**Background**

Park departments, golf estates and solar farms have large lawns with steep banks, where a driver on a mower is at risk. They need a battery-powered robotic lawn mower that cuts such ground alone. We expect to sell 300 a year.

We make grounds-care machines. We have our own machine shop, sheet-metal, welding and coating departments. Regular suppliers offer castings, forgings, pressings, extrusions, gears, springs, rubber, circuit boards and plastics by every common method.

**Goals**

- Cut 1.22 m (48 in) wide, at heights from 45 to 100 mm.
- Travel at 4 km/h on firm ground.
- Mow banks of 35°, and stand on them with the power off.
- Cross the sites' edging kerbs, which are 100 mm high.
- Turn round within a 4.5 m circle.
- Stop travel and blades when a red button is pressed or the front touches an obstacle. Stop the blades when the front is lifted.
- Let the cutting unit come off without tools for blade work.

**Constraints**

- Supply is 64 V. Motors for travel and cutting are rated 5.4 kW in all.
- It carries the customers' fleet battery: 63 Ah, 42 kg, 266 x 356 mm and 241 mm high, with its plug on top.
- At most 2.3 m long, 1.5 m wide (site gates) and 0.6 m high (under solar panels), and 330 kg.
- Blade tips no faster than 96.5 m/s, the usual limit for rotary mowers.
- It is hosed down daily (IPX6) and stands in the sun.
- Covers bear a person's hand pushing with 300 N.
- Works cost of at most €15,000 a machine, and tooling of at most €60,000 in all.

**Design reasoning**

### What a 35° bank asks

For a machine of about 290 kg, the pull along the slope is 290 × 9.81 × sin 35° = 1.63 kN. Even with all its weight on driven wheels it needs a grip of tan 35° = 0.70, more than I trust a smooth turf tyre to give on damp grass. The driven wheels therefore need teeth, and as much of the weight as the layout allows.

The other hard cases are the 100 mm kerb, the foot of a bank, and a side slope that pulls the machine off its line.

### Where the deck goes, and what steers

| Choice | Taken | Alternative | Why it loses |
|---|---|---|---|
| Deck | out in front | between the axles | The deck is 634 mm long, so the wheelbase grows to about 1.03 m. At 35° of lock the circle is then about 5 m. |
| Front to rear | hinged across | one rigid frame | With three axles in a row, one hangs free at every kerb or bank foot. |
| Direction | steered rear axle | rear castors | On a side slope only the difference between the driven wheels would hold the line. |
| Blades | three of 420 mm | two of 620 mm | With their stagger the deck grows by about 235 mm. The machine would be 2.27 m long, with almost nothing left of 2.3 m. |

The power unit has two driven rollers in front and two steered tyres 593 mm behind. The cutting module rides on two castors and hinges on two pins, 177 mm ahead of the drive axle and 130 mm above the ground. That low, close position keeps the module from lifting the tail on a descent. Two sprung plungers also press on the hitch beam and hold the tail down with about 110 N m.

### Rollers that bite

Each roller is a 336 mm drum with 40 studs, 50 mm high. The torque needed on the bank is 1.63 kN × 0.218 m = 356 N m. Each 1500 W motor gives 4.8 N m, and through a 50:1 planetary reducer at about 90% that is 215 N m. The pair gives 430 N m. Spring-applied brakes of 8 N m hold 2 × 8 × 50 = 800 N m.

The axle housing sits inside the drum's open inner end, which keeps the machine 1315 mm wide. The axle is worst loaded with 2 kN at the drum's outer end. Its 28 mm neck then sees 2000 × 226 mm = 451 N m, or 209 MPa. With 480 N m of peak torque the combined stress is about 285 MPa. Plain C45 of this thickness yields near 305 MPa, so the axle is tempered 42CrMo4. Fatigue at the neck's 2 mm corners has still to be worked out.

### Steering on a rocking beam

The rear beam rocks 8° each way, so both tyres stay on the ground. One self-locking 1200 N actuator turns the left knuckle, and a tie rod turns the right one. At full lock its lever is still 62 mm, which gives 74 N m. On the level, with an estimated 700 N on the axle and a grip of 0.9, turning on the spot takes about 700 × 0.9 × 0.096 m = 60 N m. The tyre's middle stands 83 mm from its kingpin, and the contact patch adds the rest. Uphill the axle carries more, and there it must steer on the move.

### Getting over the kerb

A 200 mm castor can't climb a 100 mm step by itself. A third wheel of that size, set 47 mm clear of the ground and ahead of the castors, meets the edge 28° below its axle and lifts them about halfway, so that they meet it at nearly the same angle.

### Cutting and lifting

The blades stand 400 mm apart across the machine, so they overlap by 20 mm. The middle one is 165 mm ahead, which leaves 13 mm between blade circles. At 3,700 rpm the tips run at π × 0.42 × 61.7 = 81 m/s.

The deck hangs on a parallelogram and stays level. It weighs about 55 kg. At the top cut that is 540 N × 179 mm = 96 N m on the rockshaft, or 1.5 kN at the actuator's 62 mm lever. The actuator gives 3 kN, and a spring helps it. Eccentrics in the four hanger eyes level the deck.

### Materials and processes at 300 a year

The tooling limit rules out pressed body panels and large injection moulds. It leads to cut, bent and welded steel, and to formed hoods.

| Pieces | Material | Process | What it asks of the shape |
|---|---|---|---|
| Frame, carrier, bows | S235 tube | sawn, drilled, welded | square or mitred ends |
| Plates, lugs, levers | S235; lift arms S355 | laser | flat outlines |
| Tub, side and tail panels | DC01 | laser, brake | straight bends, corner reliefs |
| Deck shell | S235, 3 mm | laser, brake | corner gaps of 0.4 mm, welded shut |
| Drums; dishes | S235; S355 | rolled; spun | one seam; 1° taper |
| Studs | PA6-GF30 | injection moulded | even walls, draft; 24,000 a year pay for the mould |
| Motor housings | 6063-T6 | extruded, bored | one section for all five motors |
| Shields, axle housings | 6061-T6 | turned | round, drilled along the axis |
| Axles; shafts | 42CrMo4; C45 | turned, ground | necks where the spline hob runs out |
| Blades | 42CrMo4 | laser, bent, hardened, ground | wide bends |
| Roof, hoods | ASA, 3.2 mm | vacuum formed | draft, rounded creases |
| Sensor housing | ASA | injection moulded | straight pull |

Travel and blade motors share their extrusion, end shield and bearings. Reducers, brakes, actuators, inverters, wheels and sensors are bought.

### Power and stopping

The battery feeds a 250 A fuse, the isolator, a contactor and a distribution block. From there power goes to two travel inverters and, through one plug, to the deck inverter. The stop button's contacts cut the contactor, the steering supply and the inverters' enable inputs, and the brakes then close.

The safety edge runs across the rollers' full 1.32 m. The front cross is only 0.78 m wide, and a 700 mm edge on it would leave 0.31 m on each side unfelt. An arm of 25 mm square tube therefore carries each end, welded to a 12.7 mm plate on the cross. It yields at about 1681 mm³ × 235 MPa / 256 mm = 1.5 kN at its tip, so it won't stand a hit on a post at full speed: with a grip of 0.7 the machine runs on for at least 1.25² / (2 × 0.7 × 9.81) = 0.11 m after the touch, and the rubber gives at most 14 mm. Near anything that its sensors see it must creep. Even 1 km/h uses up the 14 mm in 0.05 s, and only the rollers brake, so a slower speed or a deeper edge has to be worked out; whether the sensors see enough for that is to be tested.

Main power cables run along the left side. The 18 mm deck lead lies in a raised S across the hitch, with slack for 25° of rise and 19° of droop.

### Building and servicing it

1. Weld and coat the frame, carrier and deck, then press in the bushes.
2. Push the finished motors in from outside, then add reducers and axle units.
3. Hang the rear axle. Fit trays, electrics and battery.
4. Fit the panels, then the rollers, which would block them.
5. Build the deck, hang it, level it and fit the hoods.
6. Pin on the module, plug it in and fit the roof.

To take the module off, lower the deck onto its skirt, screw back the two plunger caps, and pull two ball-lock pins and one plug. The thin nuts behind the caps must be left hand-tight.

### Check against the brief

| Target | Verdict |
|---|---|
| 1.22 m cut | Met on straight runs: 800 + 420 mm. In turns tighter than about 4 m radius the stagger leaves a strip, which the route must mow again. |
| 45–100 mm height | Met on firm ground: 40–115 mm. Each mm that the studs sink lowers the outer blades' rear by 1.1 mm, so 100 mm is missed beyond 15 / 1.1 = 14 mm; the lift then needs more travel and the carrier must sit higher, since at 115 mm the deck's top is only 5 mm below its rails. |
| 4 km/h | Met on firm ground: 55 rpm on 436 mm gives 4.5 km/h. |
| 35° bank | Torque met at 290 kg only if rolling resistance takes under 74 N m; at the 330 kg allowed it takes 405 of the 430 N m, to be checked with the rear drives. Grip missed going forwards on hard ground: I estimate 22° at a grip of 1, since the load leaves the rollers. Turf that the studs bite, or climbing in reverse, is to be tested. The rear wheels must be driven too, on tyres with teeth; how four motors share the 3 kW is to be worked out, and mass, cost and steering force will rise. The steering's 74 N m turns at most 74 / (0.9 × 0.096 m) = 860 N on the spot, only 16 kg more than now, so it needs a stronger actuator. Across the bank the castors hold nothing, so the other wheels need a side grip above 0.70; that and tipping are to be worked out. |
| Standing on it | Brakes met, 800 against 356 N m. Grip missed with the nose uphill on hard ground, where it slides beyond the same 22°; on turf it is to be tested. The rear drives need spring-applied brakes as well. |
| 100 mm kerb | To be tested. Pushing the nose wheel up needs a grip of about 0.9, and then the rollers' studs must hook the edge. The rear tyres need a push of 700 N × 161 / 80 = 1.4 kN, half the machine's weight, so they must be driven here too. The deck must be at its top, where the skirt is 105 mm up. The belly clears 103 mm. |
| 4.5 m circle | Met: about 4.4 m at the ends of the safety edge. |
| Stop button | The circuit cuts every drive's supply; how long the blades run on has to be worked out and tested. |
| Stop on touch | Partly missed: the safety edge covers the full 1.32 m, but only for what stands higher than its underside, 243 mm up. Below that the wheels and the deck have no switch, and there are only ultrasonic sensors and the camera. The same goes for a rail or branch that hangs above the edge's top, 267 mm up, and meets the hoods or the roof. How to feel a low obstacle and still cross the kerb has to be worked out, and how to feel a hanging one. |
| Stop when lifted | Missed: it works only from 20°, when the castors are 0.3 m up and a foot can reach the blades. Switches on the castors must stop them once both wheels hang free, since the hitch can't twist and one wheel alone hangs over any hollow; how much play keeps bumps from tripping them is to be tested. |
| Module off without tools | Met only while the caps' thin nuts are hand-tight; whether they stay put is to be tested. How the freed module is tipped up for blade work has to be worked out. |
| 64 V, 5.4 kW | Met: 2 × 1500 + 3 × 800 W. |
| Battery | Met: the tray is 270 x 360 mm inside, and the strap sits 241 mm above its floor. |
| Size | Met: 2.04 x 1.32 x 0.54 m of 2.3 x 1.5 x 0.6 m. |
| Mass | Met at 290 kg only without the rear drives, for which 40 kg is left; to be weighed with them. |
| Tip speed | Met: 81 of 96.5 m/s. |
| IPX6 | To be tested. |
| Sun | ASA suits it; the heat round the battery and electronics is to be worked out. |
| 300 N on covers | The bow under the wing hood bends at about 60 MPa; the skins are to be tested, also hot. |
| Cost | Not costed, nor is the tooling; both must be before release. Welded sheet and tube, formed hoods and shared motor parts serve it. |

A bank with a sharp foot steeper than about 21° needs a slanting approach, since the hitch stops at 25° of rise; a sharp crest meets its 19° of droop. As it can't twist either, slanting doesn't settle the 35° bank: the hitch needs more travel.

### Open points

The model that follows doesn't have these yet, and all four hold up its release:

- drive, brakes, toothed tyres and stronger steering at the rear
- touch protection below 243 mm and above 267 mm
- blade stop at the castors
- more hitch travel for sharp feet and crests

design.py (build123d, millimetres) builds the pieces and their assembly, and ends with product, the parts list, where each made piece names the folder of its shop programs. Its other words: bodies: what moves as one, the first standing still; joins: how the copies of a body hold; joints: a tree, each at 0 in the pose drawn; stops: copies that meet at the end of a range; loops: pins that close a linkage; couples: gears, screws, belts and cables; followers: pushed along until they touch; rolls: how it runs on the floor; springs: their two ends; cables: drawn only; order: each copy with the way it comes from, and how far; show: about six seconds of the product at work; along: threaded on before the wire is fixed; yearly: how many are made in a year; spec: the ratings, loads, sizes and flows of such a product; drives: what moves each axis; tools: tool points with their payload; unit: two parts of one bought reducer or screw. Part 1 of 5:

FILE: design.py
"""A 64 V robot mower with studded drive rollers, a steered rear axle and a 48 in out-front deck.

x runs from the drive axle to the tail, the left side is at -y, the ground is z = 0.
"""

import contextlib
import functools
import math

from build123d import *


# ---------------------------------------------------------------- stock
SKIN_T, TUB_T, DECK_T, STRAP_T, PLATE_T, FORK_T, HEAVY_T = 1.52, 1.9, 3.04, 3.04, 4.76, 6.35, 7.94  # sheet gauges
EDGE_BREAK = 0.3  # on the cut edges of sheet that a hand meets; blanks too large to tumble are brushed
TUBE, TUBE_WALL = 31.75, 2.7  # square tube of the frame
BEAM_W, BEAM_H = 38.1, 50.8  # rectangular tube of the carrier and the rear beam
BOW = 25.4  # square tube under the wing hood and behind the safety edge's ends
COVER_T, COVER_R = 3.2, 9  # formed ASA: wall, and outside radius of the creases
CLEAR = {3: 3.4, 4: 4.5, 5: 5.5, 6: 6.6, 8: 9, 10: 11, 12: 13.5}  # clearance holes
PITCH = {3: 0.5, 4: 0.7, 5: 0.8, 6: 1, 8: 1.25, 10: 1.5, 12: 1.75, 16: 2, 20: 2.5}
CLINCH = {4: (5.4, 7.9, 2), 6: (8.7, 11, 4)}  # self-clinching nuts: hole, body, height
RIVET_NUT = 9  # hole for an M6 rivet nut
SIDES = (-1, 1)
X, Y, Z = Vector(1, 0, 0), Vector(0, 1, 0), Vector(0, 0, 1)
UP, DOWN = (Align.CENTER, Align.CENTER, Align.MIN), (Align.CENTER, Align.CENTER, Align.MAX)


def sin(degrees):
    return math.sin(math.radians(degrees))


def cos(degrees):
    return math.cos(math.radians(degrees))


def tan(degrees):
    return math.tan(math.radians(degrees))


# ---------------------------------------------------------------- drive rollers
WIDTH = 1315
DRUM_R, DRUM_W, DRUM_T, HOOP_D, HOOP_INSET = 168, 327, 3.04, 7.938, 5.5
STUD_D, STUD_H, STUD_TIP, STUD_WALL, STUD_BOSS, STUD_PILOT = 48, 50, 15, 3.2, 13.7, 5.1
STUD_ROWS, STUDS_IN_ROW, STUD_FIRST, STUD_PITCH, STUD_TWIST, STUD_PHASE = 10, 4, 37, 85, 14, 10
STUD_DIMPLE, STUD_DIMPLE_DEEP = 6, 1.2
STUD_SCREW, STUD_SCREW_LONG, STUD_SCREW_HEAD, STUD_HOLE, STUD_ACCESS = 6.3, 32, 13, 7, 19
AXLE_Z = DRUM_R + STUD_H
DISH_T, DISH_DEPTH, DISH_CORNER = PLATE_T, 98, 12
DISH_R, DISH_TAPER = DRUM_R - DRUM_T - 0.3, 1  # the taper leads it in; a jig sets it by its wheel face and draws the shell shut on its rim before both are welded
HUB_PCD, HUB_PILOT, HUB_D = 100, 60, 126  # 4 x M12 wheel face

# ---------------------------------------------------------------- body
BODY_Y, SHOULDER_Z, LEAN_IN = 274, 312, 31  # half width; above the shoulder the sides lean in
ROOF_RIM_Z, ROOF_KINK_X, ROOF_TAIL = 340, 305, (781, 404)
ROOF_LINE = [(-192, ROOF_RIM_Z), (-184, 392), (-135, 419), (138, 490), (374, 490), (774, 448), ROOF_TAIL]  # crest, nose to tail
CROWN_Z = ROOF_LINE[3][1]
ROOF_FALL = math.degrees(math.atan2(CROWN_Z - ROOF_LINE[5][1], ROOF_LINE[5][0] - ROOF_LINE[4][0]))
ROOF_CORNER = 13  # bevel of its rear corners
ROOF_CREASE, ROOF_TUCK = [(215, ROOF_RIM_Z), (-185, 396)], 4.5  # x, z on each side; under it the nose is tucked in
ROOF_SPACER = 5  # between the roof and the side panels
TAIL_FOOT, TAIL_LEAN, TAIL_HIGH, TAIL_BEVEL, TAIL_Y = (749, 128), 5, 284, 24, 266
TAIL_BEVEL_LOW = 13  # behind the tyres, which come close at full lock
VENT_D, VENT_PITCH, VENT_COLUMNS, VENT_ROWS, VENT_LOW = 12, 22, 17, 9, 40
TAIL_SENSOR_V, CHARGE_AT, TAIL_SLOT = 116, (211, 56), (-104, 78, 44, 10)  # on the tail: across, and up from its foot
SIDE_NOSE_X, WINDOW_DROP = -150, 4.5
ARCH = [(388, 315), (388, 330), (425, 358), (505, 358), (550, 315), (668, 315), (692, 331), (800, 331)]  # x, z: clears the tyre at full lock with the beam on its stop
HOUSING_X, HOUSING_TOP_X, HOUSING_Y, HOUSING_H, HOUSING_T = (148, 365), (153, 256), 92, 48, 2.8
HOUSING_BEVEL = (14, 22)  # along its upper sides: in, down
GASKET_T, GASKET_SET = 2, 1.7  # under the housing and all that it covers: as cut, and squeezed
WINDOW_W, WINDOW_H, WINDOW_T = 136, 40, 3  # camera window
LENS_Y, LENS_Z, LENS_HOLE = 35, 18, 22
HOUSING_BOSSES = [(x, s * 62) for x in (178, 292) for s in SIDES]
CONSOLE_X, CONSOLE_LONG, CONSOLE_Y = 682, 74, 130
STOP_Y, ISOLATOR_Y = 60, -42

# ---------------------------------------------------------------- frame
RAIL_Y, LOW_Z, HIGH_Z = 205, 110, 310  # middle of the rails; undersides of the lower and upper ones
FRAME_Y, FRAME_TOP = RAIL_Y + TUBE / 2, HIGH_Z + TUBE
CROSS_LONG, MOTOR_PLATE_END = 2 * RAIL_Y - TUBE, 118
NOSE_X, BAY_X, BULKHEAD_X, REAR_X = -132, 84, 392, 746  # middles of the cross tubes
FRAME_X = (NOSE_X - TUBE / 2, BULKHEAD_X + TUBE / 2)
BATTERY_TUBES_X = (150, 326)
TOW_EYE, TOW_HOLE = (-177, 204), 28  # x, z: to winch and lash the machine by
BRACKET_X, BRACKET_W, BRACKET_SCREWS_Z = (-60, 275, 690), 36, (366, 388)
SILL_SCREWS_X = (-90, 160, 350)
TAIL_POST_Y, TAIL_SCREWS_V = 143, (20, 160)
TRAY_Y, TRAY_Z = 186, FRAME_TOP + HEAVY_T
TRAY_SCREW_Y = 172
TRAY_SLOT, TRAY_SLOT_Y = (124, 32), 114  # over each travel motor: its M23 plug lifts straight out through it

# ---------------------------------------------------------------- pivots: one pin size and bush serve all but the castors
PIN_D, BOSS_D, BOSS_LONG, BUSH_OD, BUSH_FLANGE = 16, 28.575, 64, 18, 1
PIN_HOLE, BOSS_HOLE = 16.3, 28.972
JAW_PLAY = 1  # along the pin: the brake holds a channel's width to 0.5
JAW = BOSS_LONG + 2 * BUSH_FLANGE + JAW_PLAY  # between the cheeks of a saddle or knuckle
JAW_OUT = JAW / 2 + FORK_T
FORK_R, KNUCKLE_R = 8, 11  # inside radius of bends in FORK_T: S235, S355
SADDLE_HALF, ROCK = 55, 8
SADDLE_FLOOR = (BEAM_H / 2 + SADDLE_HALF * sin(ROCK)) / cos(ROCK)  # the tube meets its ends at ROCK degrees

# ---------------------------------------------------------------- hitch
HITCH_X, HITCH_Z = -177, 130  # low and close to the drive axle, so that the module doesn't pull the tail up on a descent
RISE, DROOP = 25, 19  # of the cutting module: at the foot of a bank, and with the rollers on a 100 mm ridge
HITCH_BOSS_LONG, HITCH_PLAY, HITCH_HOLE, HITCH_GRIP = 53, 2.5, 16.5, 75  # the play, on each side of a boss, takes up what two weldments differ
HITCH_JAW_OUT = HITCH_BOSS_LONG / 2 + BUSH_FLANGE + HITCH_PLAY + FORK_T
HITCH_HIGH, EAR_X, EAR_LONG, EAR_FLARE = 43, -20, 30, 20  # of a saddle; its ears lead the boss in
HITCH_WEB = FRAME_X[0] - FORK_T - HITCH_X  # from the pin to the saddle's web
EAR_STEP, EAR_STEP_UP, EAR_STEP_R = 5, 2, 8  # a step in each ear's top: from the flare, and over the pin
LEG_R, LEG_LEAN = 19.5, 37  # a leg's foot clears the saddle's bends at either end of the play
DROOP_BAR, DROOP_BAR_LONG, DROOP_BAR_AHEAD = 15.875, 96, 36  # square bar across each pair of legs; its back, from the pin
PAD_W, PAD_T, PAD_TILT, PAD_AHEAD, PAD_UP = 44.45, 12.7, 20, 40, 126  # the hitch beam leans back, nearly square to the plungers where they push hardest; its face, from the pin
PLUNGER_Y, PLUNGER_IN, PLUNGER_OUT = 128, 58, 6  # two springs hold the tail down with 110 N m; their travel each way
PLUNGER_SLEEVE = (12.5, 26, 25)  # bore, outside, length: it keeps the plunger in, and is the lift switch's target
THRUST_D, THRUST_WIRE, THRUST_COILS, THRUST_FREE = 41, 5.5, 16, 214
CAP_D, CAP_LONG, CAP_DOME, CAP_THREAD, CAP_BACK = 38, 34, 40, 20, 10  # screwed back by hand, the caps unload the hitch pins

# ---------------------------------------------------------------- rear axle
WHEELBASE, TYRE_R, TYRE_W, TYRE_Y, RIM_R, RIM_W = 593, 180, 138, 400, 87, 116
TREAD_BLOCKS, TREAD_DEEP = 36, 5
KINGPIN_Y, KNUCKLE_WEB, KNUCKLE_HALF = 317, 30, 25
TRACK_ARM, TRACK_ANGLE, STEER_ARM, STEER_ANGLE, STEER_LOCK = 100, 26, 95, 10, 35  # at full lock the tie rod is 24 degrees off dead centre
ARM_TIP_R, LOCK_STOP, LOCK_STOP_OUT = 14, (26, 15), 45  # a stop under the beam meets each track arm
STEER_ANCHOR_Y = 92

# ---------------------------------------------------------------- carrier and hoods
CARRIER_Z, RAIL_TAIL_X = 263, -242
CARRIER_TOP = CARRIER_Z + BEAM_H / 2
MAIN_Y, NOSE_RAIL_Y, JOG_X, FRONT_X, BACK_CROSS_X = 181, 370, -570, -1216, -425
JOG_END_X = JOG_X - (NOSE_RAIL_Y - MAIN_Y)
BOWS_X, BOW_Y, WING_SCREWS_Y = (-660, -372), 545, (290, 520)  # the blade motors lift out between them
HOOD_ARM_Y, HOOD_HOLE = 235, 12  # the holes let the hoods grow in the sun
NOSE_SCREWS_X = (-1170, -800)
CASTOR_X, CASTOR_TRAIL, CASTOR_R, CASTOR_W, CASTOR_HUB = -1115, 55, 100, 58, 70
CASTOR_BOSS_Z, CASTOR_BOSS_D, CASTOR_BOSS_HOLE, CROWN_T = CARRIER_Z - 3, 34.925, 35.322, 12.7
NOSE_WHEEL_AT = Vector(-1140, 0, 147)
EDGE_HALF, EDGE_HIGH, EDGE_Z, EDGE_RAIL, EDGE_DEEP, EDGE_SCREWS_Y = WIDTH / 2, 24, CARRIER_Z - 8, 10, 24, (-310, 0, 310)  # safety edge, as wide as the rollers
EDGE_ARM_Y = 600  # the screw in each arm that carries its ends
EDGE_HOLES_Y = (-EDGE_ARM_Y, *EDGE_SCREWS_Y, EDGE_ARM_Y)
FRONT_SENSOR_Y, FRONT_SENSOR_DROP, SENSOR_HOLE = 200, 22, 18.4  # under the front cross
NOSE_HOOD_X, NOSE_HOOD_Y, NOSE_HOOD_RIM, NOSE_SPACER = (-1243, -678), 410, 269, 20
NOSE_HOOD_TOP = CARRIER_TOP + NOSE_SPACER + COVER_T
HUMP_FOOT, HUMP_TOP, HUMP_Z = (-1178, -704, 157), (-1125, -782, 125), 370  # front x, rear x, half width
WING_X, WING_Y, WING_RIM, WING_SPACER, WING_BEVEL = (-690, -340), 600, 237, 5, (42, 22)
WING_TOP = CARRIER_TOP + BOW + WING_SPACER + COVER_T
WING_NOTCH_FRONT, WING_NOTCH_REAR = (NOSE_HOOD_Y + 4, 313), (264, 302)  # half width, top
HOOD_DRAFT = 4

# ---------------------------------------------------------------- deck and lift
CUT, CUT_LOW, CUT_HIGH = 80, 40, 115  # cutting height: as it stands, least, most
CUT_PARK = 10  # the skirt is on the ground, and holds the unhitched module at the height of the pins
DECK_TOP, DECK_DEEP, DECK_Y, DECK_REAR_X, DECK_CORNER_X, DECK_NOSE = CUT + 118, 128, 636, -292, -745, (-926, 140)
BLADE_LONG, BLADE_W, BLADE_EDGE, BLADE_BEVEL, BLADE_WING = 420, 50, 95, 30, 20
BLADE_SET, BLADE_FLAT, BLADE_RAMP = 21, 46, 30  # its middle is set up, so that nut and shaft lie above the cut
BLADE_DOWELS, DOWEL_D, DOWEL_LONG = [(s * 22, 0) for s in SIDES], 6, 14  # they drive the blade
SPINDLES = [(-525, -400), (-690, 0), (-525, 400)]
BAFFLE_R, BAFFLE_ARC, BAFFLE_DEEP = 221, 100, 120
BAFFLES = [(0, 180), (1, 180), (2, 180), (0, -40), (2, 40)]  # spindle, and the way from it: before each blade and round the rear corners
SIDE_BOLTS = [(x, DECK_TOP - drop) for x in (-700, -550, -392) for drop in (24, 69, 112)]
CHUTE_Y, CHUTE_HIGH, CHUTE_OUT, CHUTE_FALL, CHUTE_LAP = 300, 92, 42, 38, 24  # rear discharge, under a steel hood that ends level with the skirt
CORNER_GAP = 0.4  # between the skirts, closed by a weld
LINK_LONG, ROCKSHAFT_X, LINK_X = 180, -975, -505
ROCKSHAFT_Z, LINK_Z, LUG_HIGH = CARRIER_Z + 12, CARRIER_TOP + BOSS_D / 2, 20  # at the top cut the parallelogram is still 10 degrees off its dead centre
LINK_DROP = ROCKSHAFT_Z - DECK_TOP - LUG_HIGH
LINK_SLOPE = math.degrees(math.asin(LINK_DROP / LINK_LONG))
LINK_RUN = LINK_LONG * cos(LINK_SLOPE)
ROCKSHAFT_D, ROCKSHAFT_WALL, ARM_Y, LINK_Y, CRANK_R, CRANK_LEAN = 38.1, 4.6, 305, 226, 63, 16
SHIM_T, SHIM_PLAY = 2, 0.3  # at each end of the rockshaft; the shims are picked from 0.5 to 3.5 to suit the carrier
ECCENTRIC_D, ECCENTRIC_THROW, ECCENTRIC_FLATS, ECCENTRIC_HEAD, EYE_PLAY = 18, 2.5, 25.4, 5, 0.8  # one in each hanger's eye levels the deck
LIFT_ANCHOR = Vector(FRONT_X + BEAM_W / 2 + 22, 0, CARRIER_Z + 5)
SPRING_Y = -75
KEEPER_LONG, KEEPER_HIGH, KEEPER_SCREW = 92, 44, 32

# ---------------------------------------------------------------- motors: z along the shaft, 0 at the flange's seat
FLANGE_D, FLANGE_T, FLANGE_PCD, MOTOR_D, MOTOR_HOLE = 180, 12, 160, 140, 140.5
PILOT_T, SPIGOT_T, SHIELD_T = 5, 4, 16
STATOR_D, STATOR_BORE, ROTOR_D, ROTOR_BORE, WINDING = 115, 70, 68.8, 26, 8
HOUSING_BORE, FIN_ROOT, TIE_PCD = 112, 124, 128
TIE_HOLE = 5.8  # ISO 273 coarse for M5: the spigots centre the shields, and the tie screws only clamp them
TRAVEL_LONG, TRAVEL_STACK, BLADE_MOTOR_LONG, BLADE_STACK = 88, 40, 52, 22
STATOR_SEAT = -PILOT_T - SPIGOT_T - WINDING - 3  # the stack's end nearest the flange
TRAVEL_END, BLADE_END = -PILOT_T - TRAVEL_LONG - SHIELD_T, -PILOT_T - BLADE_MOTOR_LONG - SHIELD_T
TRAVEL_SOCKET_Z, LEAD_R, SOCKET_NOTCH = -70, 45, (30, 85)  # the socket passes a notch in the motor plate
BRAKE_D, BRAKE_LONG, BRAKE_PCD = 103, 49.8, 90
YOKE_Z, YOKE_R, RELEASE_LONG, RELEASE = 20, 66, 119, 8  # the hand release: its pivot on the brake, its boss, its handle, and degrees to open
ENCODER_D, ENCODER_LONG, ENCODER_PCD = 40, 18, 46
REDUCER_LONG, REDUCER_RATIO, REDUCER_PILOT, AXLE_PILOT = 88, 50, 70, 100
AXLE_SEAT, AXLE_HOUSING_LONG = FLANGE_T + REDUCER_LONG, 112
MOTOR_Y = FRAME_Y + HEAVY_T  # outer face of the motor plates
HUB_FACE = 238  # from the motor plate
B6204, B6205, B6207 = (20, 47, 14), (25, 52, 15), (35, 72, 17)  # bore, outside, width
SEAT_6204, SEAT_6205, SEAT_6207 = (bearing[1] - 0.02 for bearing in (B6204, B6205, B6207))  # N7
FLOAT_6204, FLOAT_6207, WAVE_T = B6204[1] + 0.02, B6207[1] + 0.02, 1  # H7: one bearing of each shaft floats, a motor's on a wave washer
SPLINE_MODULE, SPLINE_TEETH, SPLINE_ANGLE, SPLINE_PLAY = 1.25, 25, 25, 0.06  # involute splines on both ends of the axle

# ---------------------------------------------------------------- electrics
BATTERY_X, BATTERY_Y, BATTERY_TOP = (106, 372), 178, 385
BATTERY_Z = LOW_Z + TUBE + TUB_T
PLUG_AT, PLUG_SIZE, PLUG_DEEP, PLUG_HIGH = Vector(336, -55, BATTERY_TOP), (56, 46), 20, 30  # it lifts out of the pack's top
DECK_SOCKET_Z, DECK_LEAD_HOLE, DECK_PLUG_TURN, DECK_PLUG_LEG = 180, 25, 30, (45, 0, 41)
DECK_LEAD_BOW = Vector(-66, 0, 60)  # from the deck lead's first bend to its second: the slack that DROOP takes up
INVERTER, INVERTER_AT, INVERTER_PORT = (88, 170, 50), (-80, 99), 24  # sizes; x and y of its middle; height of its leads
BLOCK, BLOCK_X = (52, 144, 36), 38
FUSE, FUSE_AT = (34, 110, 32), (520, -122)
CONTACTOR_AT, CONTACTOR_EARS = (600, -30), 72
CONVERTER, CONVERTER_AT = (52, 140, 40), (660, -160)
BOX_AT, BOX_LONG, BOX_W, BOX_H, BOX_WALL, BOX_FLOOR, BOX_CORNER, BUFFER_H = (520, 100), 160, 148, 49, 8, 9, 12, 10
BUFFER_STUD = 6  # it ends inside the tray
LID_SCREWS, BOX_GLAND_Z = [(a * (BOX_LONG / 2 - 4.6), b * (BOX_W / 2 - 4.6)) for a in SIDES for b in SIDES], 20  # outside the seal
CORD, GROOVE_W, GROOVE_DEEP, GROOVE_OUT = 2.5, 3.175, 1.9, 3.2  # the lid squeezes its O-ring by 24%
BOX_GLANDS = [(-1, y) for y in (-40, 0, 40)] + [(1, y) for y in (-48, -24, 0, 24, 48)]  # end wall, place across
BOARD_LONG, BOARD_W, BOARD_T, STANDOFF_H, STANDOFF_THREAD = 126, 120, 2.4, 6, 5.5
BOARD_SCREWS = [(a * 34, b * 54) for a in SIDES for b in SIDES]
TRAY_WAYS = {"steering": (641, BOX_AT[1] + 24), "sensor": (641, BOX_AT[1] + 48), "charge": (424, -106)}  # cables through the rear tray
DECK_INVERTER_X, DECK_INVERTER_Y, DECK_SHELF_X, DECK_SHELF_Z = (-578, -450), 105, -610, 272
DECK_PLATE_X, DECK_PLATE_SCREWS_X = (-570, -396), (-470, -410)
DECK_INVERTER_SCREWS = [(x, s * 90) for x in (-556, -466) for s in SIDES]
LIFT_SWITCH_X, LIFT_SWITCH, LIFT_SWITCH_SCREWS = -531, (16, 42, 8), [(0, 15), (0, -9)]  # the left plunger's sleeve covers it from 20 degrees up to RISE
BLADE_PLUG_TURN = 60  # from the tail's direction, on the outer motors: their leads lie in a bow that follows the deck down to CUT_PARK
SLACK_Z, SLACK_KNEE_Y, SLACK_OUT, SLACK_BEND = 308, 300, 65, 4  # of that bow: its top, where it turns down, its run into the plug, its radius in diameters
M12_SOCKET, SIGNAL_PLUG, MOTOR_PLUG, MOTOR_PLUG_LEG = 10, 40, 50, (40, 0, 32)  # from a unit's face: the socket's end, and where the lead leaves the plug
SOCKET_SCREWS = [(a * 20, b * 20) for a in SIDES for b in SIDES]


# ================================================================ shared features
def facing(at, z, x=None):
    """A place at a point, with its z axis (and x axis) given."""
    return Location(Plane(origin=Vector(at), z_dir=Vector(z), x_dir=x and Vector(x)))


def ring_of(pcd, count, first=0):
    return [(pcd / 2 * cos(first + 360 * k / count), pcd / 2 * sin(first + 360 * k / count)) for k in range(count)]


def oblong(x0, x1, y0, y1):
    return [(x0, y0), (x1, y0), (x1, y1), (x0, y1)]


def pierce(points, d):
    """Round holes in the sketch being drawn."""
    with Locations(*points):
        Circle(d / 2, mode=Mode.SUBTRACT)


def drill(points, way, d, depth):
    """Holes in the part being built."""
    add([Solid.make_cylinder(d / 2, depth, Plane(origin=Vector(p), z_dir=Vector(way))) for p in points], mode=Mode.SUBTRACT)


def tap_blind(points, way, d, depth):
    """Blind tapped holes: the thread, and the tap drill three pitches further."""
    drill(points, way, d, depth)
    drill(points, way, d - PITCH[d], depth + 3 * PITCH[d])


def chamfered(outline):
    """A turned outline (diameter, z[, chamfer]) as points (radius, z)."""
    corners, out = [Vector(p[0] / 2, p[1]) for p in outline], []
    for k, p in enumerate(outline):
        near = (corners[k - 1], corners[(k + 1) % len(corners)]) if len(p) > 2 else ()
        out += [corners[k] + (q - corners[k]).normalized() * p[2] for q in near] or [corners[k]]
    return [(p.X, p.Y) for p in out]


def turned(outline):
    """A solid of revolution about z."""
    with BuildPart() as body:
        with BuildSketch(Plane.XZ):
            Polygon(*chamfered(outline), align=None)
        revolve(axis=Axis.Z)
    return body.part


def sleeve(outer, bore, z0, z1):
    return turned([(bore, z0), (outer, z0), (outer, z1), (bore, z1)])


def tube(w, h, x0, x1, mitres=(0, 0), wall=TUBE_WALL):
    """Rectangular tube along x, w across y and h high; a mitre moves its end by tan x y."""
    with BuildPart() as body:
        with BuildSketch(Plane.YZ.offset(x0 - w)):
            RectangleRounded(w, h, wall + 0.5)
            RectangleRounded(w - 2 * wall, h - 2 * wall, 0.5, mode=Mode.SUBTRACT)
        extrude(amount=x1 - x0 + 2 * w)
        for x, mitre, keep in ((x0, mitres[0], Keep.TOP), (x1, mitres[1], Keep.BOTTOM)):
            split(bisect_by=Plane(origin=(x, 0, 0), z_dir=(cos(mitre), -sin(mitre), 0)), keep=keep)
    return body.part


def strip(path, t, r):
    """Section of bent sheet: it lies to the left of the path, with inside radius r at each corner."""
    points = [Vector(p) for p in path]
    ways = [(b - a).normalized() for a, b in zip(points, points[1:])]
    faces = []
    for offset in (0, t):
        edges, last = [], points[0] + Z.cross(ways[0]) * offset
        for p, a, b in zip(points[1:], ways, ways[1:]):
            hand = math.copysign(1, a.cross(b).Z)
            radius, inward = r + t * (hand > 0), (b - a).normalized()
            centre = p + inward * (radius / cos(a.get_angle(b) / 2))
            radius -= hand * offset
            start, end = (centre - Z.cross(w) * (hand * radius) for w in (a, b))
            edges += [Edge.make_line(last, start), Edge.make_three_point_arc(start, centre - inward * radius, end)]
            last = end
        faces.append([*edges, Edge.make_line(last, points[-1] + Z.cross(ways[-1]) * offset)])
    ends = [Edge.make_line(p, p + Z.cross(w) * t) for p, w in ((points[0], ways[0]), (points[-1], ways[-1]))]
    face = Face(Wire([*faces[0], ends[1], *faces[1], ends[0]]))
    return face if face.normal_at().Z > 0 else -face


def flange(a, b, t, r, angle, leg, flare=(0, 0), lap=(0, 0)):
    """A flange folded up from the edge a-b of a plate (z = 0 to t, to the left of the edge); flare widens its tip, lap all of it beyond the bend."""
    a, b = Vector(a), Vector(b)
    along = (b - a).normalized()
    out = along.cross(Z)
    axis = Axis(a + Z * (t + r), -along)
    root = Face(Wire.make_polygon([a, b, b + Z * t, a + Z * t]))
    a, b = a - along * lap[0], b + along * lap[1]
    blade = Face(Wire.make_polygon([a, a + out * leg - along * flare[0], b + out * leg + along * flare[1], b]))
    return [Solid.revolve(root, angle, axis), Solid.extrude(blade, Z * t).rotate(axis, angle)]


def tray(outline, t, angle, legs, flares=None, gap=None):
    """A plate with a flange on each edge of its outline that has a leg, and a round relief at each corner; with a gap, square flanges run on to meet within it."""
    corners = [Vector(p) for p in outline]
    ways = [(b - a).normalized() for a, b in zip(corners, corners[1:] + corners[:1])]
    laps = [t + t * tan(ways[k - 1].get_angle(way) / 2) - gap / 2 if gap else 0 for k, way in enumerate(ways)]
    with BuildPart() as body:
        with BuildSketch():
            Polygon(*outline, align=None)
            with Locations(*corners):
                Circle(t, mode=Mode.SUBTRACT)
        extrude(amount=t)
        for k, (way, leg) in enumerate(zip(ways, legs)):
            after = (k + 1) % len(corners)
            if leg:
                add(flange(corners[k] + way * t, corners[after] - way * t, t, t, angle, leg, flares[k] if flares else (0, 0), (laps[k], laps[after])))
    return body.part


def brushed(blank, t, holes=()):
    """A sheet piece with its cut edges broken: its outline, its openings, and its round holes of those diameters."""
    with BuildPart() as body:
        add(blank)
        sides = {}
        for face in body.faces():
            for edge in face.edges():
                if edge.length > 3 * t and (not edge.is_closed or round(2 * edge.radius, 1) in holes):
                    sides.setdefault(edge, []).append(face.normal_at(edge @ 0.5))
        chamfer([edge for edge, normals in sides.items() if abs(normals[0].dot(normals[-1])) < cos(45)], EDGE_BREAK)
    return body.part


def inset(outline, by):
    """A convex, counter-clockwise outline drawn in by a distance."""
    points = [Vector(p) for p in outline]
    normals = [Z.cross((b - a).normalized()) for a, b in zip(points, points[1:] + points[:1])]
    out = []
    for k, p in enumerate(points):
        m, n = normals[k - 1], normals[k]
        q = p + (m + n) * (by / (1 + m.dot(n)))
        out.append((q.X, q.Y))
    return out


def lever(*eyes):
    """Outline round circles (x, y, radius), given counter-clockwise, joined by their tangents."""
    ways = []
    for (x0, y0, r0), (x1, y1, r1) in zip(eyes, eyes[1:] + eyes[:1]):
        ways.append(math.degrees(math.atan2(y1 - y0, x1 - x0) - math.acos((r0 - r1) / math.hypot(x1 - x0, y1 - y0))))
    rim, edges = lambda eye, a: (eye[0] + eye[2] * cos(a), eye[1] + eye[2] * sin(a)), []
    for k, eye in enumerate(eyes):
        middle = ways[k - 1] + (ways[k] - ways[k - 1]) % 360 / 2
        edges.append(Edge.make_three_point_arc(rim(eye, ways[k - 1]), rim(eye, middle), rim(eye, ways[k])))
        edges.append(Edge.make_line(rim(eye, ways[k]), rim(eyes[(k + 1) % len(eyes)], ways[k])))
    return Face(Wire(edges))


def faceted(facets, floor, wall=0.0):
    """The convex body under facets (point, outward normal) and above z = floor, drawn in by wall."""
    with BuildPart() as body:
        with Locations((0, 0, floor)):
            Box(4000, 2000, 800, align=UP)
        for point, normal in facets:
            normal = Vector(normal).normalized()
            split(bisect_by=Plane(origin=Vector(point) - normal * wall, z_dir=normal), keep=Keep.BOTTOM)
    return body.part


def creased(shape, floor, radius):
    """The same body with all edges above its floor rounded."""
    with BuildPart() as body:
        add(shape)
        fillet([e for e in body.edges() if e.center().Z > floor + 0.01], radius)
    return body.part


# ================================================================ covers
def side_at(z, side=1, x=0.0):
    """A point on the outer face of a side panel's shoulder."""
    return Vector(x, side * (BODY_Y - (z - SHOULDER_Z) * tan(LEAN_IN)), z)


def side_normal(side):
    return Vector(0, side * cos(LEAN_IN), sin(LEAN_IN))


def rim_z(x):
    """Height of the roof's lower edge, which rises behind the kink."""
    return ROOF_RIM_Z + max(x - ROOF_KINK_X, 0) * (ROOF_TAIL[1] - ROOF_RIM_Z) / (ROOF_TAIL[0] - ROOF_KINK_X)


CONSOLE_Z = CROWN_Z - (CONSOLE_X - ROOF_LINE[4][0]) * tan(ROOF_FALL) + 2
CONSOLE = facing((CONSOLE_X, 0, CONSOLE_Z), (sin(ROOF_FALL), 0, cos(ROOF_FALL)), (cos(ROOF_FALL), 0, -sin(ROOF_FALL)))
ROOF_WINDOW = (CONSOLE_X + CONSOLE_LONG / 2, CONSOLE_LONG + 4, 2 * CONSOLE_Y + 4, 4)  # middle x, length, width, corner
ROOF_SCREWS = [(side_at(BRACKET_SCREWS_Z[1], s, x) + side_normal(s) * (ROOF_SPACER + COVER_T), side_normal(s)) for x in BRACKET_X[:2] for s in SIDES]
SENSORS_X = {"camera": 176, "antenna": 232, "radio": 290}  # under the housing
SENSOR_SCREW_Y, SPACER_NECK, SPACER_SEAT = 20, 9, 8.8


@functools.cache
def roof_body(wall, floor):
    facets = [((a[0], 0, a[1]), (a[1] - b[1], 0, b[0] - a[0])) for a, b in zip(ROOF_LINE, ROOF_LINE[1:])]
    for s in SIDES:
        skin = side_normal(s) * (ROOF_SPACER + COVER_T)
        facets.append((side_at(SHOULDER_Z, s) + skin, side_normal(s)))
        heel, toe = (side_at(z, s, x) + skin for x, z in ROOF_CREASE)
        chin = side_at(ROOF_RIM_Z, s, ROOF_LINE[0][0]) + skin - side_normal(s) * ROOF_TUCK
        facets.append((heel, (chin - heel).cross(toe - heel) * s))
        bevel = (side_normal(s) + Vector(facets[len(ROOF_LINE) - 2][1]).normalized()).normalized()
        facets.append((side_at(ROOF_TAIL[1], s, ROOF_TAIL[0]) + skin - bevel * ROOF_CORNER * 0.7, bevel))
    return creased(faceted(facets, floor, wall), floor, COVER_R - wall)


def make_roof():
    with BuildPart() as roof:
        add(roof_body(0, ROOF_RIM_Z))
        add(roof_body(COVER_T, ROOF_RIM_Z - 5), mode=Mode.SUBTRACT)
        with BuildSketch(Plane.XZ):
            Polygon((ROOF_KINK_X, ROOF_RIM_Z), (900, ROOF_RIM_Z), (900, rim_z(900)), align=None)
        extrude(amount=400, both=True, mode=Mode.SUBTRACT)
        with BuildSketch(Plane.XY.offset(CROWN_Z)):
            with Locations((ROOF_WINDOW[0], 0)):
                RectangleRounded(*ROOF_WINDOW[1:])
        extrude(amount=-60, mode=Mode.SUBTRACT)
        for at, normal in ROOF_SCREWS:
            drill([at + normal], -normal, SPACER_SEAT, 6)
        drill([(x, y, CROWN_Z) for x, y in HOUSING_BOSSES], -Z, 6, 5)
        drill([(x, 0, CROWN_Z) for x in SENSORS_X.values()], -Z, 10, 5)  # cables
        drill([(x, s * SENSOR_SCREW_Y, CROWN_Z) for x in SENSORS_X.values() for s in SIDES], -Z, 5, 5)
    return roof.part


@functools.cache
def housing_body(wall, floor):
    """The sensor housing, standing on z = 0."""
    facets = [((0, 0, HOUSING_H), Z),
              ((HOUSING_X[0], 0, 0), (-HOUSING_H, 0, HOUSING_TOP_X[0] - HOUSING_X[0])),
              ((HOUSING_X[1], 0, 5), (HOUSING_H - 5, 0, HOUSING_X[1] - HOUSING_TOP_X[1])),
              ((HOUSING_X[1], 0, 0), (1, 0, 0.03)),
              *[((0, s * HOUSING_Y, 0), (0, s, 0.1)) for s in SIDES],
              *[((0, s * (HOUSING_Y - 0.1 * HOUSING_H - HOUSING_BEVEL[0]), HOUSING_H), (0, s * HOUSING_BEVEL[1], HOUSING_BEVEL[0])) for s in SIDES]]
    with BuildPart() as body:
        add(faceted(facets, floor, wall))
        fillet([e for e in body.edges() if e.center().Z > 10 and e.center().X < HOUSING_X[1] - 20], 4.5 - wall)
    return body.part


WINDOW_AT = facing((HOUSING_X[0], 0, 0), (-HOUSING_H, 0, HOUSING_TOP_X[0] - HOUSING_X[0]), -Y)


def housing_moulding():
    with BuildPart() as housing:
        add(housing_body(0, 0))
        add(housing_body(HOUSING_T, -2), mode=Mode.SUBTRACT)
        for foot, top, wall, mode in ((5.5, 5.95, 1, Mode.ADD), (2.32, 1.86, HOUSING_T, Mode.SUBTRACT)):  # bosses for 5.5 mm screws
            with BuildPart(mode=Mode.PRIVATE) as cones:
                with Locations(*HOUSING_BOSSES):
                    Cone(foot, top, HOUSING_H, align=UP)
                add(housing_body(wall, -2), mode=Mode.INTERSECT)
            add(cones.part, mode=mode)
    return housing.part


LENS_HOLES = [(HOUSING_X[0], s * LENS_Y, LENS_Z) for s in SIDES]


def make_sensor_housing():
    with BuildPart() as housing:
        add(housing_moulding())
        drill(LENS_HOLES, X, LENS_HOLE, 8)  # the window is glued on all round them
    return housing.part


def make_housing_gasket():  # it also grips the cables and seals the screws
    sensors = [(x, 0) for x in SENSORS_X.values()]
    holes = [(HOUSING_BOSSES, 5.5), (sensors, 5), ([(x, s * SENSOR_SCREW_Y) for x, _ in sensors for s in SIDES], 4.5)]
    return plate(rounded_oblong(*HOUSING_X, -HOUSING_Y, HOUSING_Y, 1), GASKET_T, holes)


def make_window():
    with BuildPart() as window:
        with BuildSketch():
            with Locations((0, 1)):
                RectangleRounded(WINDOW_W, WINDOW_H, 3, align=(Align.CENTER, Align.MIN))
        extrude(amount=WINDOW_T)
    return window.part


@functools.cache
def nose_hood_body(wall, floor, rear):
    x0, x1, half = HUMP_FOOT
    rise = HUMP_Z - NOSE_HOOD_TOP
    plateau = [((0, 0, NOSE_HOOD_TOP), Z), ((NOSE_HOOD_X[0], 0, NOSE_HOOD_RIM), (-1, 0, tan(HOOD_DRAFT))),
               ((rear + wall, 0, NOSE_HOOD_TOP), (1, 0, tan(HOOD_DRAFT))),
               *[((0, s * NOSE_HOOD_Y, NOSE_HOOD_RIM), (0, s, tan(HOOD_DRAFT))) for s in SIDES]]
    hump = [((0, 0, HUMP_Z), Z), ((x0, 0, NOSE_HOOD_TOP), (-rise, 0, HUMP_TOP[0] - x0)), ((x1, 0, NOSE_HOOD_TOP), (rise, 0, x1 - HUMP_TOP[1])),
            *[((0, s * half, NOSE_HOOD_TOP), (0, s * rise, half - HUMP_TOP[2])) for s in SIDES]]
    with BuildPart() as body:
        add(creased(faceted(plateau, floor, wall), floor, COVER_R - wall))
        add(creased(faceted(hump, NOSE_HOOD_TOP - 10, wall), NOSE_HOOD_TOP - 10, COVER_R - wall))
        foot = body.faces().filter_by(Plane.XY).sort_by(SortBy.AREA)[-2].inner_wires()[0]
        fillet(foot.edges(), COVER_R - COVER_T + wall)
    return body.part


NOSE_HOOD_SCREWS = [(x, s * NOSE_RAIL_Y, NOSE_HOOD_TOP) for x in NOSE_SCREWS_X for s in SIDES]
WING_HOOD_SCREWS = [(x, s * y, WING_TOP) for x in BOWS_X for y in WING_SCREWS_Y for s in SIDES]


def make_nose_hood():
    with BuildPart() as hood:
        add(nose_hood_body(0, NOSE_HOOD_RIM, NOSE_HOOD_X[1] + 30))
        add(nose_hood_body(COVER_T, NOSE_HOOD_RIM - 5, NOSE_HOOD_X[1] + 30), mode=Mode.SUBTRACT)
        split(bisect_by=Plane.YZ.offset(NOSE_HOOD_X[1]), keep=Keep.BOTTOM)  # open behind, where it slips under the wing hood
        drill(NOSE_HOOD_SCREWS, -Z, HOOD_HOLE, 5)
    return hood.part


@functools.cache
def wing_hood_body(wall, floor):
    facets = [((0, 0, WING_TOP), Z), *[((x, 0, WING_RIM), (s, 0, tan(HOOD_DRAFT))) for x, s in zip(WING_X, SIDES)]]
    for s in SIDES:
        facets.append(((0, s * WING_Y, WING_RIM), (0, s, tan(HOOD_DRAFT))))
        facets.append(((0, s * (WING_Y - 4 - WING_BEVEL[0]), WING_TOP), (0, s * WING_BEVEL[1], WING_BEVEL[0])))
    return creased(faceted(facets, floor, wall), floor, COVER_R - wall)


def make_wing_hood():
    with BuildPart() as hood:
        add(wing_hood_body(0, WING_RIM))
        add(wing_hood_body(COVER_T, WING_RIM - 5), mode=Mode.SUBTRACT)
        for x, (half, top) in zip(WING_X, (WING_NOTCH_FRONT, WING_NOTCH_REAR)):
            with Locations((x, 0, top)):
                Box(40, 2 * half, 100, align=DOWN, mode=Mode.SUBTRACT)
        drill(WING_HOOD_SCREWS, -Z, HOOD_HOLE, 5)
    return hood.part


def tail_x(z):
    """The tail's outer face."""
    return TAIL_FOOT[0] + (z - TAIL_FOOT[1]) * tan(TAIL_LEAN)


TAIL = facing((TAIL_FOOT[0], 0, TAIL_FOOT[1]), (-cos(TAIL_LEAN), 0, sin(TAIL_LEAN)), -Y)  # z points into the body, y up the panel
TAIL_SCREWS = [(s * TAIL_POST_Y, v) for v in TAIL_SCREWS_V for s in SIDES]
CHARGE_HOLE, CHARGE_SCREWS = 42, [(-CHARGE_AT[0] + a * 22, CHARGE_AT[1] + b * 22) for a in SIDES for b in SIDES]
SILL_Z = LOW_Z - TUB_T - SKIN_T


def tail_panel_blank():
    reach = TAIL_BEVEL * cos(45) + (2 * SKIN_T) * sin(45)  # of the bevels, across the panel
    half, knee = TAIL_Y - reach, (SHOULDER_Z + (BODY_Y - TAIL_Y) / tan(LEAN_IN) - TAIL_FOOT[1]) / cos(TAIL_LEAN) - reach * tan(LEAN_IN / 2)
    top = half - (TAIL_HIGH - knee) * tan(LEAN_IN) - 3
    face = [(-top, TAIL_HIGH), (-half, knee), (-half, 0), (half, 0), (half, knee), (top, TAIL_HIGH)]
    square, upper, lower = TAIL_BEVEL_LOW * cos(45) - 1, *[leg * cos(45) * tan(LEAN_IN / 2) for leg in (TAIL_BEVEL, TAIL_BEVEL_LOW)]
    flares = [(0, upper), (lower, square), (square, square), (square, lower), (upper, 0)]
    fittings = [(0, TAIL_SENSOR_V, 24), (-CHARGE_AT[0], CHARGE_AT[1], 46), *[(u, v, 16) for u, v in TAIL_SCREWS]]
    vents = [((i - (VENT_COLUMNS - 1 - j % 2) / 2) * VENT_PITCH, VENT_LOW + j * round(VENT_PITCH * cos(30)))
             for j in range(VENT_ROWS) for i in range(VENT_COLUMNS - j % 2)]
    vents = [(u, v) for u, v in vents if all(math.hypot(u - a, v - b) > room for a, b, room in fittings)
             and (abs(u + TAIL_SLOT[0]) > TAIL_SLOT[2] / 2 + 10 or abs(v - TAIL_SLOT[1]) > 14)]
    with BuildPart() as panel:
        add(tray(face, SKIN_T, 45, [TAIL_BEVEL, *[TAIL_BEVEL_LOW] * 3, TAIL_BEVEL, 0], [*flares, (0, 0)]))
        with BuildSketch():
            for points, d in ((vents, VENT_D), (TAIL_SCREWS, CLEAR[6]), ([(0, TAIL_SENSOR_V)], SENSOR_HOLE), ([(-CHARGE_AT[0], CHARGE_AT[1])], CHARGE_HOLE), (CHARGE_SCREWS, CLEAR[4])):
                with Locations(*points):
                    Circle(d / 2)
            with Locations((-TAIL_SLOT[0], TAIL_SLOT[1])):
                SlotOverall(*TAIL_SLOT[2:])
        extrude(amount=SKIN_T, mode=Mode.SUBTRACT)
    return panel.part


def make_tail_panel():
    return brushed(tail_panel_blank(), SKIN_T, [VENT_D])


def left_panel_blank():
    top = ROOF_TAIL[1] + 8
    edge = lambda z: tail_x(z) - TAIL_BEVEL * sin(45) - 3  # where the tail's bevel begins
    shoulder = Plane(origin=side_at(SHOULDER_Z, -1), x_dir=X, z_dir=side_normal(-1))
    up = lambda z: (z - SHOULDER_Z) / cos(LEAN_IN)
    with BuildPart() as panel:
        with BuildSketch(Plane.YZ.offset(SIDE_NOSE_X)):
            add(strip([(side_at(top, -1).Y, top), (-BODY_Y, SHOULDER_Z), (-BODY_Y, SILL_Z), (TUBE / 2 - RAIL_Y, SILL_Z)], SKIN_T, SKIN_T))
        extrude(amount=ROOF_TAIL[0] - SIDE_NOSE_X)
        with BuildSketch(Plane.XZ):  # wheel arch, and the window that the drive unit passes
            with Locations((ARCH[0][0], SILL_Z - 1)):
                Rectangle(500, ARCH[0][1] - SILL_Z, align=Align.MIN)
            with Locations((0, AXLE_Z - WINDOW_DROP)):
                RectangleRounded(FLANGE_D + 8, FLANGE_D + 3, 10)
        extrude(amount=BODY_Y + 1, mode=Mode.SUBTRACT)
        with BuildSketch(shoulder):
            Polygon((SIDE_NOSE_X, up(378)), (BRACKET_X[0] - 30, up(top)), (SIDE_NOSE_X, up(top)), align=None)
            with Locations(*[(x, up(BRACKET_SCREWS_Z[1])) for x in BRACKET_X[:2]], (BRACKET_X[2], up(BRACKET_SCREWS_Z[0]))):
                Circle(CLEAR[6] / 2)
            Polygon((ARCH[0][0], -5), (ARCH[-1][0], -5), *[(x, up(z)) for x, z in ARCH[:0:-1]], align=None)
            with Locations((650, up(339))):  # hand hole
                SlotOverall(48, 24)
            with Locations(*[(262, up(z)) for z in (324, 333)]):  # air slots
                SlotOverall(56, 5)
        extrude(amount=-SKIN_T, mode=Mode.SUBTRACT)
        with BuildSketch(Plane.XZ):
            Polygon((edge(SHOULDER_Z), SHOULDER_Z - 20), (900, SHOULDER_Z - 20), (900, top + 5), (edge(SHOULDER_Z), top + 5), align=None)
        extrude(amount=BODY_Y + 1, mode=Mode.SUBTRACT)
        drill([(x, -RAIL_Y, SILL_Z) for x in SILL_SCREWS_X], Z, CLEAR[6], SKIN_T)
    return panel.part


def right_panel_blank():
    with BuildPart() as panel:
        add(mirror(left_panel_blank(), about=Plane.XZ, mode=Mode.PRIVATE))
    return panel.part


def make_left_panel():
    return brushed(left_panel_blank(), SKIN_T)


def make_right_panel():
    return brushed(right_panel_blank(), SKIN_T)


def make_console():
    """Carries the stop button and the isolator; its top shows through the roof."""
    end = (CONSOLE_X + CONSOLE_LONG * cos(ROOF_FALL), CONSOLE_Z - CONSOLE_LONG * sin(ROOF_FALL))
    with BuildPart() as console:
        with BuildSketch(Plane.XZ):
            add(strip([end, (CONSOLE_X, CONSOLE_Z), (CONSOLE_X, TRAY_Z + STRAP_T), (CONSOLE_X - 30, TRAY_Z + STRAP_T)], STRAP_T, STRAP_T))
        extrude(amount=CONSOLE_Y, both=True)
        with BuildSketch(Plane.YZ.offset(CONSOLE_X)):  # for the cables
            with Locations((0, TRAY_Z + 52)):
                RectangleRounded(2 * CONSOLE_Y - 70, 66, 10)
        extrude(amount=STRAP_T, mode=Mode.SUBTRACT)
        with BuildSketch(Plane(CONSOLE)):
            with Locations((CONSOLE_LONG / 2 + 3, STOP_Y), (CONSOLE_LONG / 2 + 3, ISOLATOR_Y)):
                Circle(22.3 / 2)
        extrude(amount=-STRAP_T, mode=Mode.SUBTRACT)
        drill([(x, y, TRAY_Z) for x, y in CONSOLE_SCREWS], Z, CLEAR[6], STRAP_T)
    return console.part


CONSOLE_SCREWS = [(CONSOLE_X - 19, s * (CONSOLE_Y - 18)) for s in SIDES]


# ================================================================ rollers: z along the axle, 0 at the wheel face, +z outward
DRUM_OUT = WIDTH / 2 - MOTOR_Y - HUB_FACE
STUD_PLACES = [(STUD_PHASE + 360 * row / STUD_ROWS - STUD_TWIST * k, DRUM_OUT - STUD_FIRST - k * STUD_PITCH)
               for row in range(STUD_ROWS) for k in range(STUDS_IN_ROW)]  # angle, z
DISH_STUDS = [(a, z) for a, z in STUD_PLACES if 0 < z < DISH_DEPTH]
DRUM_SEAM = STUD_PHASE + 15


def radial(angle, r=1.0, z=0.0):
    return Vector(r * cos(angle), r * sin(angle), z)


def make_drum():
    with BuildPart() as drum:
        add(sleeve(2 * DRUM_R, 2 * (DRUM_R - DRUM_T), DRUM_OUT - DRUM_W, DRUM_OUT))
        chamfer(drum.edges().filter_by(GeomType.CIRCLE), EDGE_BREAK)
        add([Solid.make_cylinder(STUD_HOLE / 2, 6, Plane(origin=radial(a, DRUM_R + 1, z), z_dir=-radial(a))) for a, z in STUD_PLACES], mode=Mode.SUBTRACT)
    return drum.part


def make_hoop():
    with BuildPart() as hoop:
        Torus(DRUM_R + HOOP_D / 2, HOOP_D / 2)
    return hoop.part


def make_dish():
    with BuildPart() as dish:
        with BuildSketch(Plane.XZ):
            add(strip([(HUB_PILOT / 2 + 0.15, 0), (DISH_R - DISH_DEPTH * tan(DISH_TAPER), 0), (DISH_R, DISH_DEPTH)], DISH_T, DISH_CORNER))
        revolve(axis=Axis.Z)
        drill([(x, y, 0) for x, y in ring_of(HUB_PCD, 4, 45)], Z, 13, DISH_T)
        for a, z in DISH_STUDS:  # the studs' screws seat on the drum
            drill([radial(a, DISH_R + 1, z)], -radial(a), STUD_ACCESS, 9)
    return dish.part


def stud_body(wall, floor):
    """A blunt cone on z = 0, drawn in by wall."""
    r, tip, top = STUD_D / 2 - wall, STUD_TIP / 2 - wall * 0.5, STUD_H - wall
    with BuildPart() as body:
        with BuildSketch(Plane.XZ):
            with BuildLine():
                Polyline((tip, top), (0, top), (0, floor), (r - floor * tan(1.5), floor), (r - 8 * tan(1.5), 8))
                TangentArc((r - 8 * tan(1.5), 8), (tip, top), tangent=(-tan(1.5), 1))
            make_face()
        revolve(axis=Axis.Z)
    return body.part


def drum_face():
    """The drum under a stud; its axis lies along y."""
    return Solid.make_cylinder(DRUM_R, 200, Plane(origin=(0, -100, -DRUM_R), z_dir=Y))


def make_stud():
    """Cored from below, with a screw boss on four ribs; its foot follows the drum."""
    with BuildPart() as stud:
        add(stud_body(0, -3))
        add(stud_body(STUD_WALL, -4), mode=Mode.SUBTRACT)
        with BuildPart(mode=Mode.PRIVATE) as inside:
            with Locations((0, 0, -3)):
                Cone(STUD_BOSS / 2 - 0.5, STUD_BOSS / 2, STUD_H + 3, align=UP)
                for turn in (45, 135):
                    with BuildSketch(Plane.XZ.rotated((0, 0, turn))):
                        Polygon((-0.8, -3), (0.8, -3), (1.3, STUD_H), (-1.3, STUD_H), align=None)
                    extrude(amount=STUD_D / 2, both=True)
            add(stud_body(1, -3), mode=Mode.INTERSECT)
        add(inside.part)
        with Locations((0, 0, -3)):
            Cone(STUD_PILOT / 2 + 0.15, STUD_PILOT / 2 - 0.35, STUD_H - STUD_WALL + 2, align=UP, mode=Mode.SUBTRACT)
        add(drum_face(), mode=Mode.SUBTRACT)
        with Locations((0, 0, STUD_H)):
            Cone(STUD_DIMPLE / 2 - STUD_DIMPLE_DEEP, STUD_DIMPLE / 2, STUD_DIMPLE_DEEP, align=DOWN, mode=Mode.SUBTRACT)
    return stud.part


# ================================================================ rear wheel: z along the axle, 0 in the tyre's middle, +z outward
RIM_SEAT, RIM_T, RIM_DISC, REAR_PCD, REAR_PILOT = 76, 2, 4, 84, 62

def make_tyre():
    half, bead, crown = TYRE_W / 2, RIM_W / 2 - RIM_T, TYRE_R - TREAD_DEEP
    with BuildPart() as tyre:
        with BuildSketch(Plane.XZ):
            for wall, mode in ((0, Mode.ADD), (7, Mode.SUBTRACT)):
                with BuildLine():
                    for s in SIDES:
                        Line((RIM_SEAT, s * (bead - wall)), (RIM_R + 1, s * (bead - wall)))
                        ThreePointArc((RIM_R + 1, s * (bead - wall)), (132, s * (half - wall)), (crown - 14 - wall / 2, s * (half - 9 - wall)))
                        RadiusArc((crown - 14 - wall / 2, s * (half - 9 - wall)), (crown - 4 - wall, s * (half - 24 - wall / 2)), s * 24)
                    ThreePointArc((crown - 4 - wall, 24 + wall / 2 - half), (crown - wall, 0), (crown - 4 - wall, half - 24 - wall / 2))
                    Line((RIM_SEAT, wall - bead), (RIM_SEAT, bead - wall))
                make_face(mode=mode)
        revolve(axis=Axis.Z)
        blocks = []
        for row, (z, sink, tilt) in enumerate(((-53, 9, -33), (-33, 2.5, -7), (-11, 0.9, -2), (11, 0.9, 2), (33, 2.5, 7), (53, 9, 33))):
            way = (-1) ** row
            chevron = Wire.make_polygon([(way * u, v, -TREAD_DEEP - 2) for u, v in ((-9, -13), (9, -3), (9, 15), (-9, 5))])
            block = Solid.extrude(Face(chevron), Z * (TREAD_DEEP + 2))
            for k in range(TREAD_BLOCKS):
                a = (k + row % 2 / 2) * 360 / TREAD_BLOCKS
                blocks.append(block.moved(facing(radial(a, TYRE_R - sink, z), radial(a, cos(tilt), sin(tilt)), radial(a, -sin(tilt), cos(tilt)))))
        add(blocks)
    return tyre.part


def make_rim():
    half = RIM_W / 2
    with BuildPart() as rim:
        with BuildSketch(Plane.XZ):
            add(strip([(RIM_R, half - RIM_T), (RIM_SEAT, half - RIM_T), (RIM_SEAT, half - 18), (62, 16), (62, -16), (RIM_SEAT, 18 - half),
                       (RIM_SEAT, RIM_T - half), (RIM_R, RIM_T - half)][::-1], RIM_T, 0.3))
            with Locations((REAR_PILOT / 2 + 0.15, RIM_DISC)):
                Rectangle(61 - REAR_PILOT / 2, 3, align=Align.MIN)
        revolve(axis=Axis.Z)
        drill([(x, y, RIM_DISC) for x, y in ring_of(REAR_PCD, 4, 45)], Z, CLEAR[8], 3)
        add(Solid.make_cylinder(3.5, 24, Plane(origin=(0, 66.5, 27), z_dir=(0, -0.6, 0.8))))  # valve
    return rim.part


# ================================================================ deck shell: z = 0 on its top, +z downward
DECK = facing((0, 0, DECK_TOP), -Z, X)
DECK_PLAN = [(DECK_REAR_X, -DECK_Y), (DECK_REAR_X, DECK_Y), (DECK_CORNER_X, DECK_Y), DECK_NOSE, (DECK_NOSE[0], -DECK_NOSE[1]), (DECK_CORNER_X, -DECK_Y)]


def deck_shell_blank():
    bend = 2 * DECK_T
    with BuildPart() as shell:
        add(tray(inset(DECK_PLAN, bend), DECK_T, 90, [DECK_DEEP - bend] * len(DECK_PLAN), gap=CORNER_GAP))
        drill(SPINDLES, Z, MOTOR_HOLE, DECK_T)
        drill([(x + u, y + v) for x, y in SPINDLES for u, v in ring_of(FLANGE_PCD, 6)], Z, CLEAR[8], DECK_T)
        with Locations((DECK_REAR_X, 0, DECK_DEEP)):  # discharge
            Box(10, 2 * CHUTE_Y, CHUTE_HIGH, align=DOWN, mode=Mode.SUBTRACT)
        for s in SIDES:
            drill([(x, s * DECK_Y, DECK_TOP - z) for x, z in SIDE_BOLTS], -s * Y, CLEAR[6], DECK_T)
    return shell.part


def make_deck_shell():
    return brushed(deck_shell_blank(), DECK_T)


# ================================================================ frame
def drilled_tube(w, h, x0, x1, holes=(), mitres=(0, 0)):
    """A tube with holes (x, the way its wall faces, diameter[, height]), each through that one wall."""
    with BuildPart() as body:
        add(tube(w, h, x0, x1, mitres))
        for x, way, d, *high in holes:
            drill([Vector(x, way.Y * w / 2, way.Z * h / 2 + sum(high))], -way, d, TUBE_WALL + 0.4)
    return body.part


def both(x, way, *sizes):
    """A hole through two opposite walls."""
    return [(x, way, *sizes), (x, -way, *sizes)]


LOW_RAIL_X, HIGH_RAIL_X = (FRAME_X[0], FRAME_X[1] - 2), (FRAME_X[0], REAR_X + TUBE / 2)
POST_LONG = HIGH_Z - LOW_Z - TUBE
HANGER_LONG = HIGH_Z - TYRE_R - SADDLE_FLOOR - FORK_T
TAIL_POST_V = (6, (HIGH_Z - TAIL_FOOT[1] - (SKIN_T + TUBE / 2) * sin(TAIL_LEAN)) / cos(TAIL_LEAN))


def make_lower_rail():
    return drilled_tube(TUBE, TUBE, *LOW_RAIL_X, [(x, -Z, RIVET_NUT) for x in SILL_SCREWS_X])


def make_upper_rail():
    return drilled_tube(TUBE, TUBE, *HIGH_RAIL_X)


def make_cross_tube():
    return drilled_tube(TUBE, TUBE, -CROSS_LONG / 2, CROSS_LONG / 2, [(x, Z, RIVET_NUT) for x in (-TRAY_SCREW_Y, 0, TRAY_SCREW_Y)])


def make_post():
    return drilled_tube(TUBE, TUBE, 0, POST_LONG, [(POST_LONG / 2, Z, 4)])  # with a vent


def make_axle_hanger():
    return drilled_tube(TUBE, TUBE, 0, HANGER_LONG, [(HANGER_LONG / 2, Z, 4)])


def make_tail_post():
    return drilled_tube(TUBE, TUBE, *TAIL_POST_V, [(v, Y, RIVET_NUT) for v in TAIL_SCREWS_V], (0, TAIL_LEAN))


def make_hitch_beam():
    """Flat bar: the plungers push on its face, and the legs stop on it at RISE."""
    with BuildPart() as bar:
        Box(2 * FRAME_Y, PAD_W, PAD_T, align=DOWN)
    return bar.part


def make_motor_plate():
    """x as in the product, y up; the origin lies on the drive axle."""
    low, high, (eye_x, eye) = LOW_Z - AXLE_Z, FRAME_TOP - AXLE_Z, (TOW_EYE[0], TOW_EYE[1] - AXLE_Z)
    with BuildPart() as plate:
        with BuildSketch() as outline:
            Polygon((FRAME_X[0], low), (MOTOR_PLATE_END, low), (MOTOR_PLATE_END, high), (FRAME_X[0], high), (FRAME_X[0], high - 24), (eye_x, high - 40),
                    (eye_x - 27, eye + 20), (eye_x - 27, eye - 22), (FRAME_X[0], eye - 42), align=None)
            fillet(outline.vertices(), 6)
            pierce([(0, 0)], MOTOR_HOLE)
            Rectangle(*SOCKET_NOTCH, align=(Align.CENTER, Align.MIN), mode=Mode.SUBTRACT)
            pierce(ring_of(FLANGE_PCD, 6), 8)
            pierce([(eye_x, eye)], TOW_HOLE)
        extrude(amount=HEAVY_T)
    return plate.part


def make_bay_wall():
    """Shuts the battery's bay against what the tyre throws."""
    return plate(rounded_oblong(MOTOR_PLATE_END + 0.5, FRAME_X[1], LOW_Z, FRAME_TOP - 4, 3), SKIN_T)
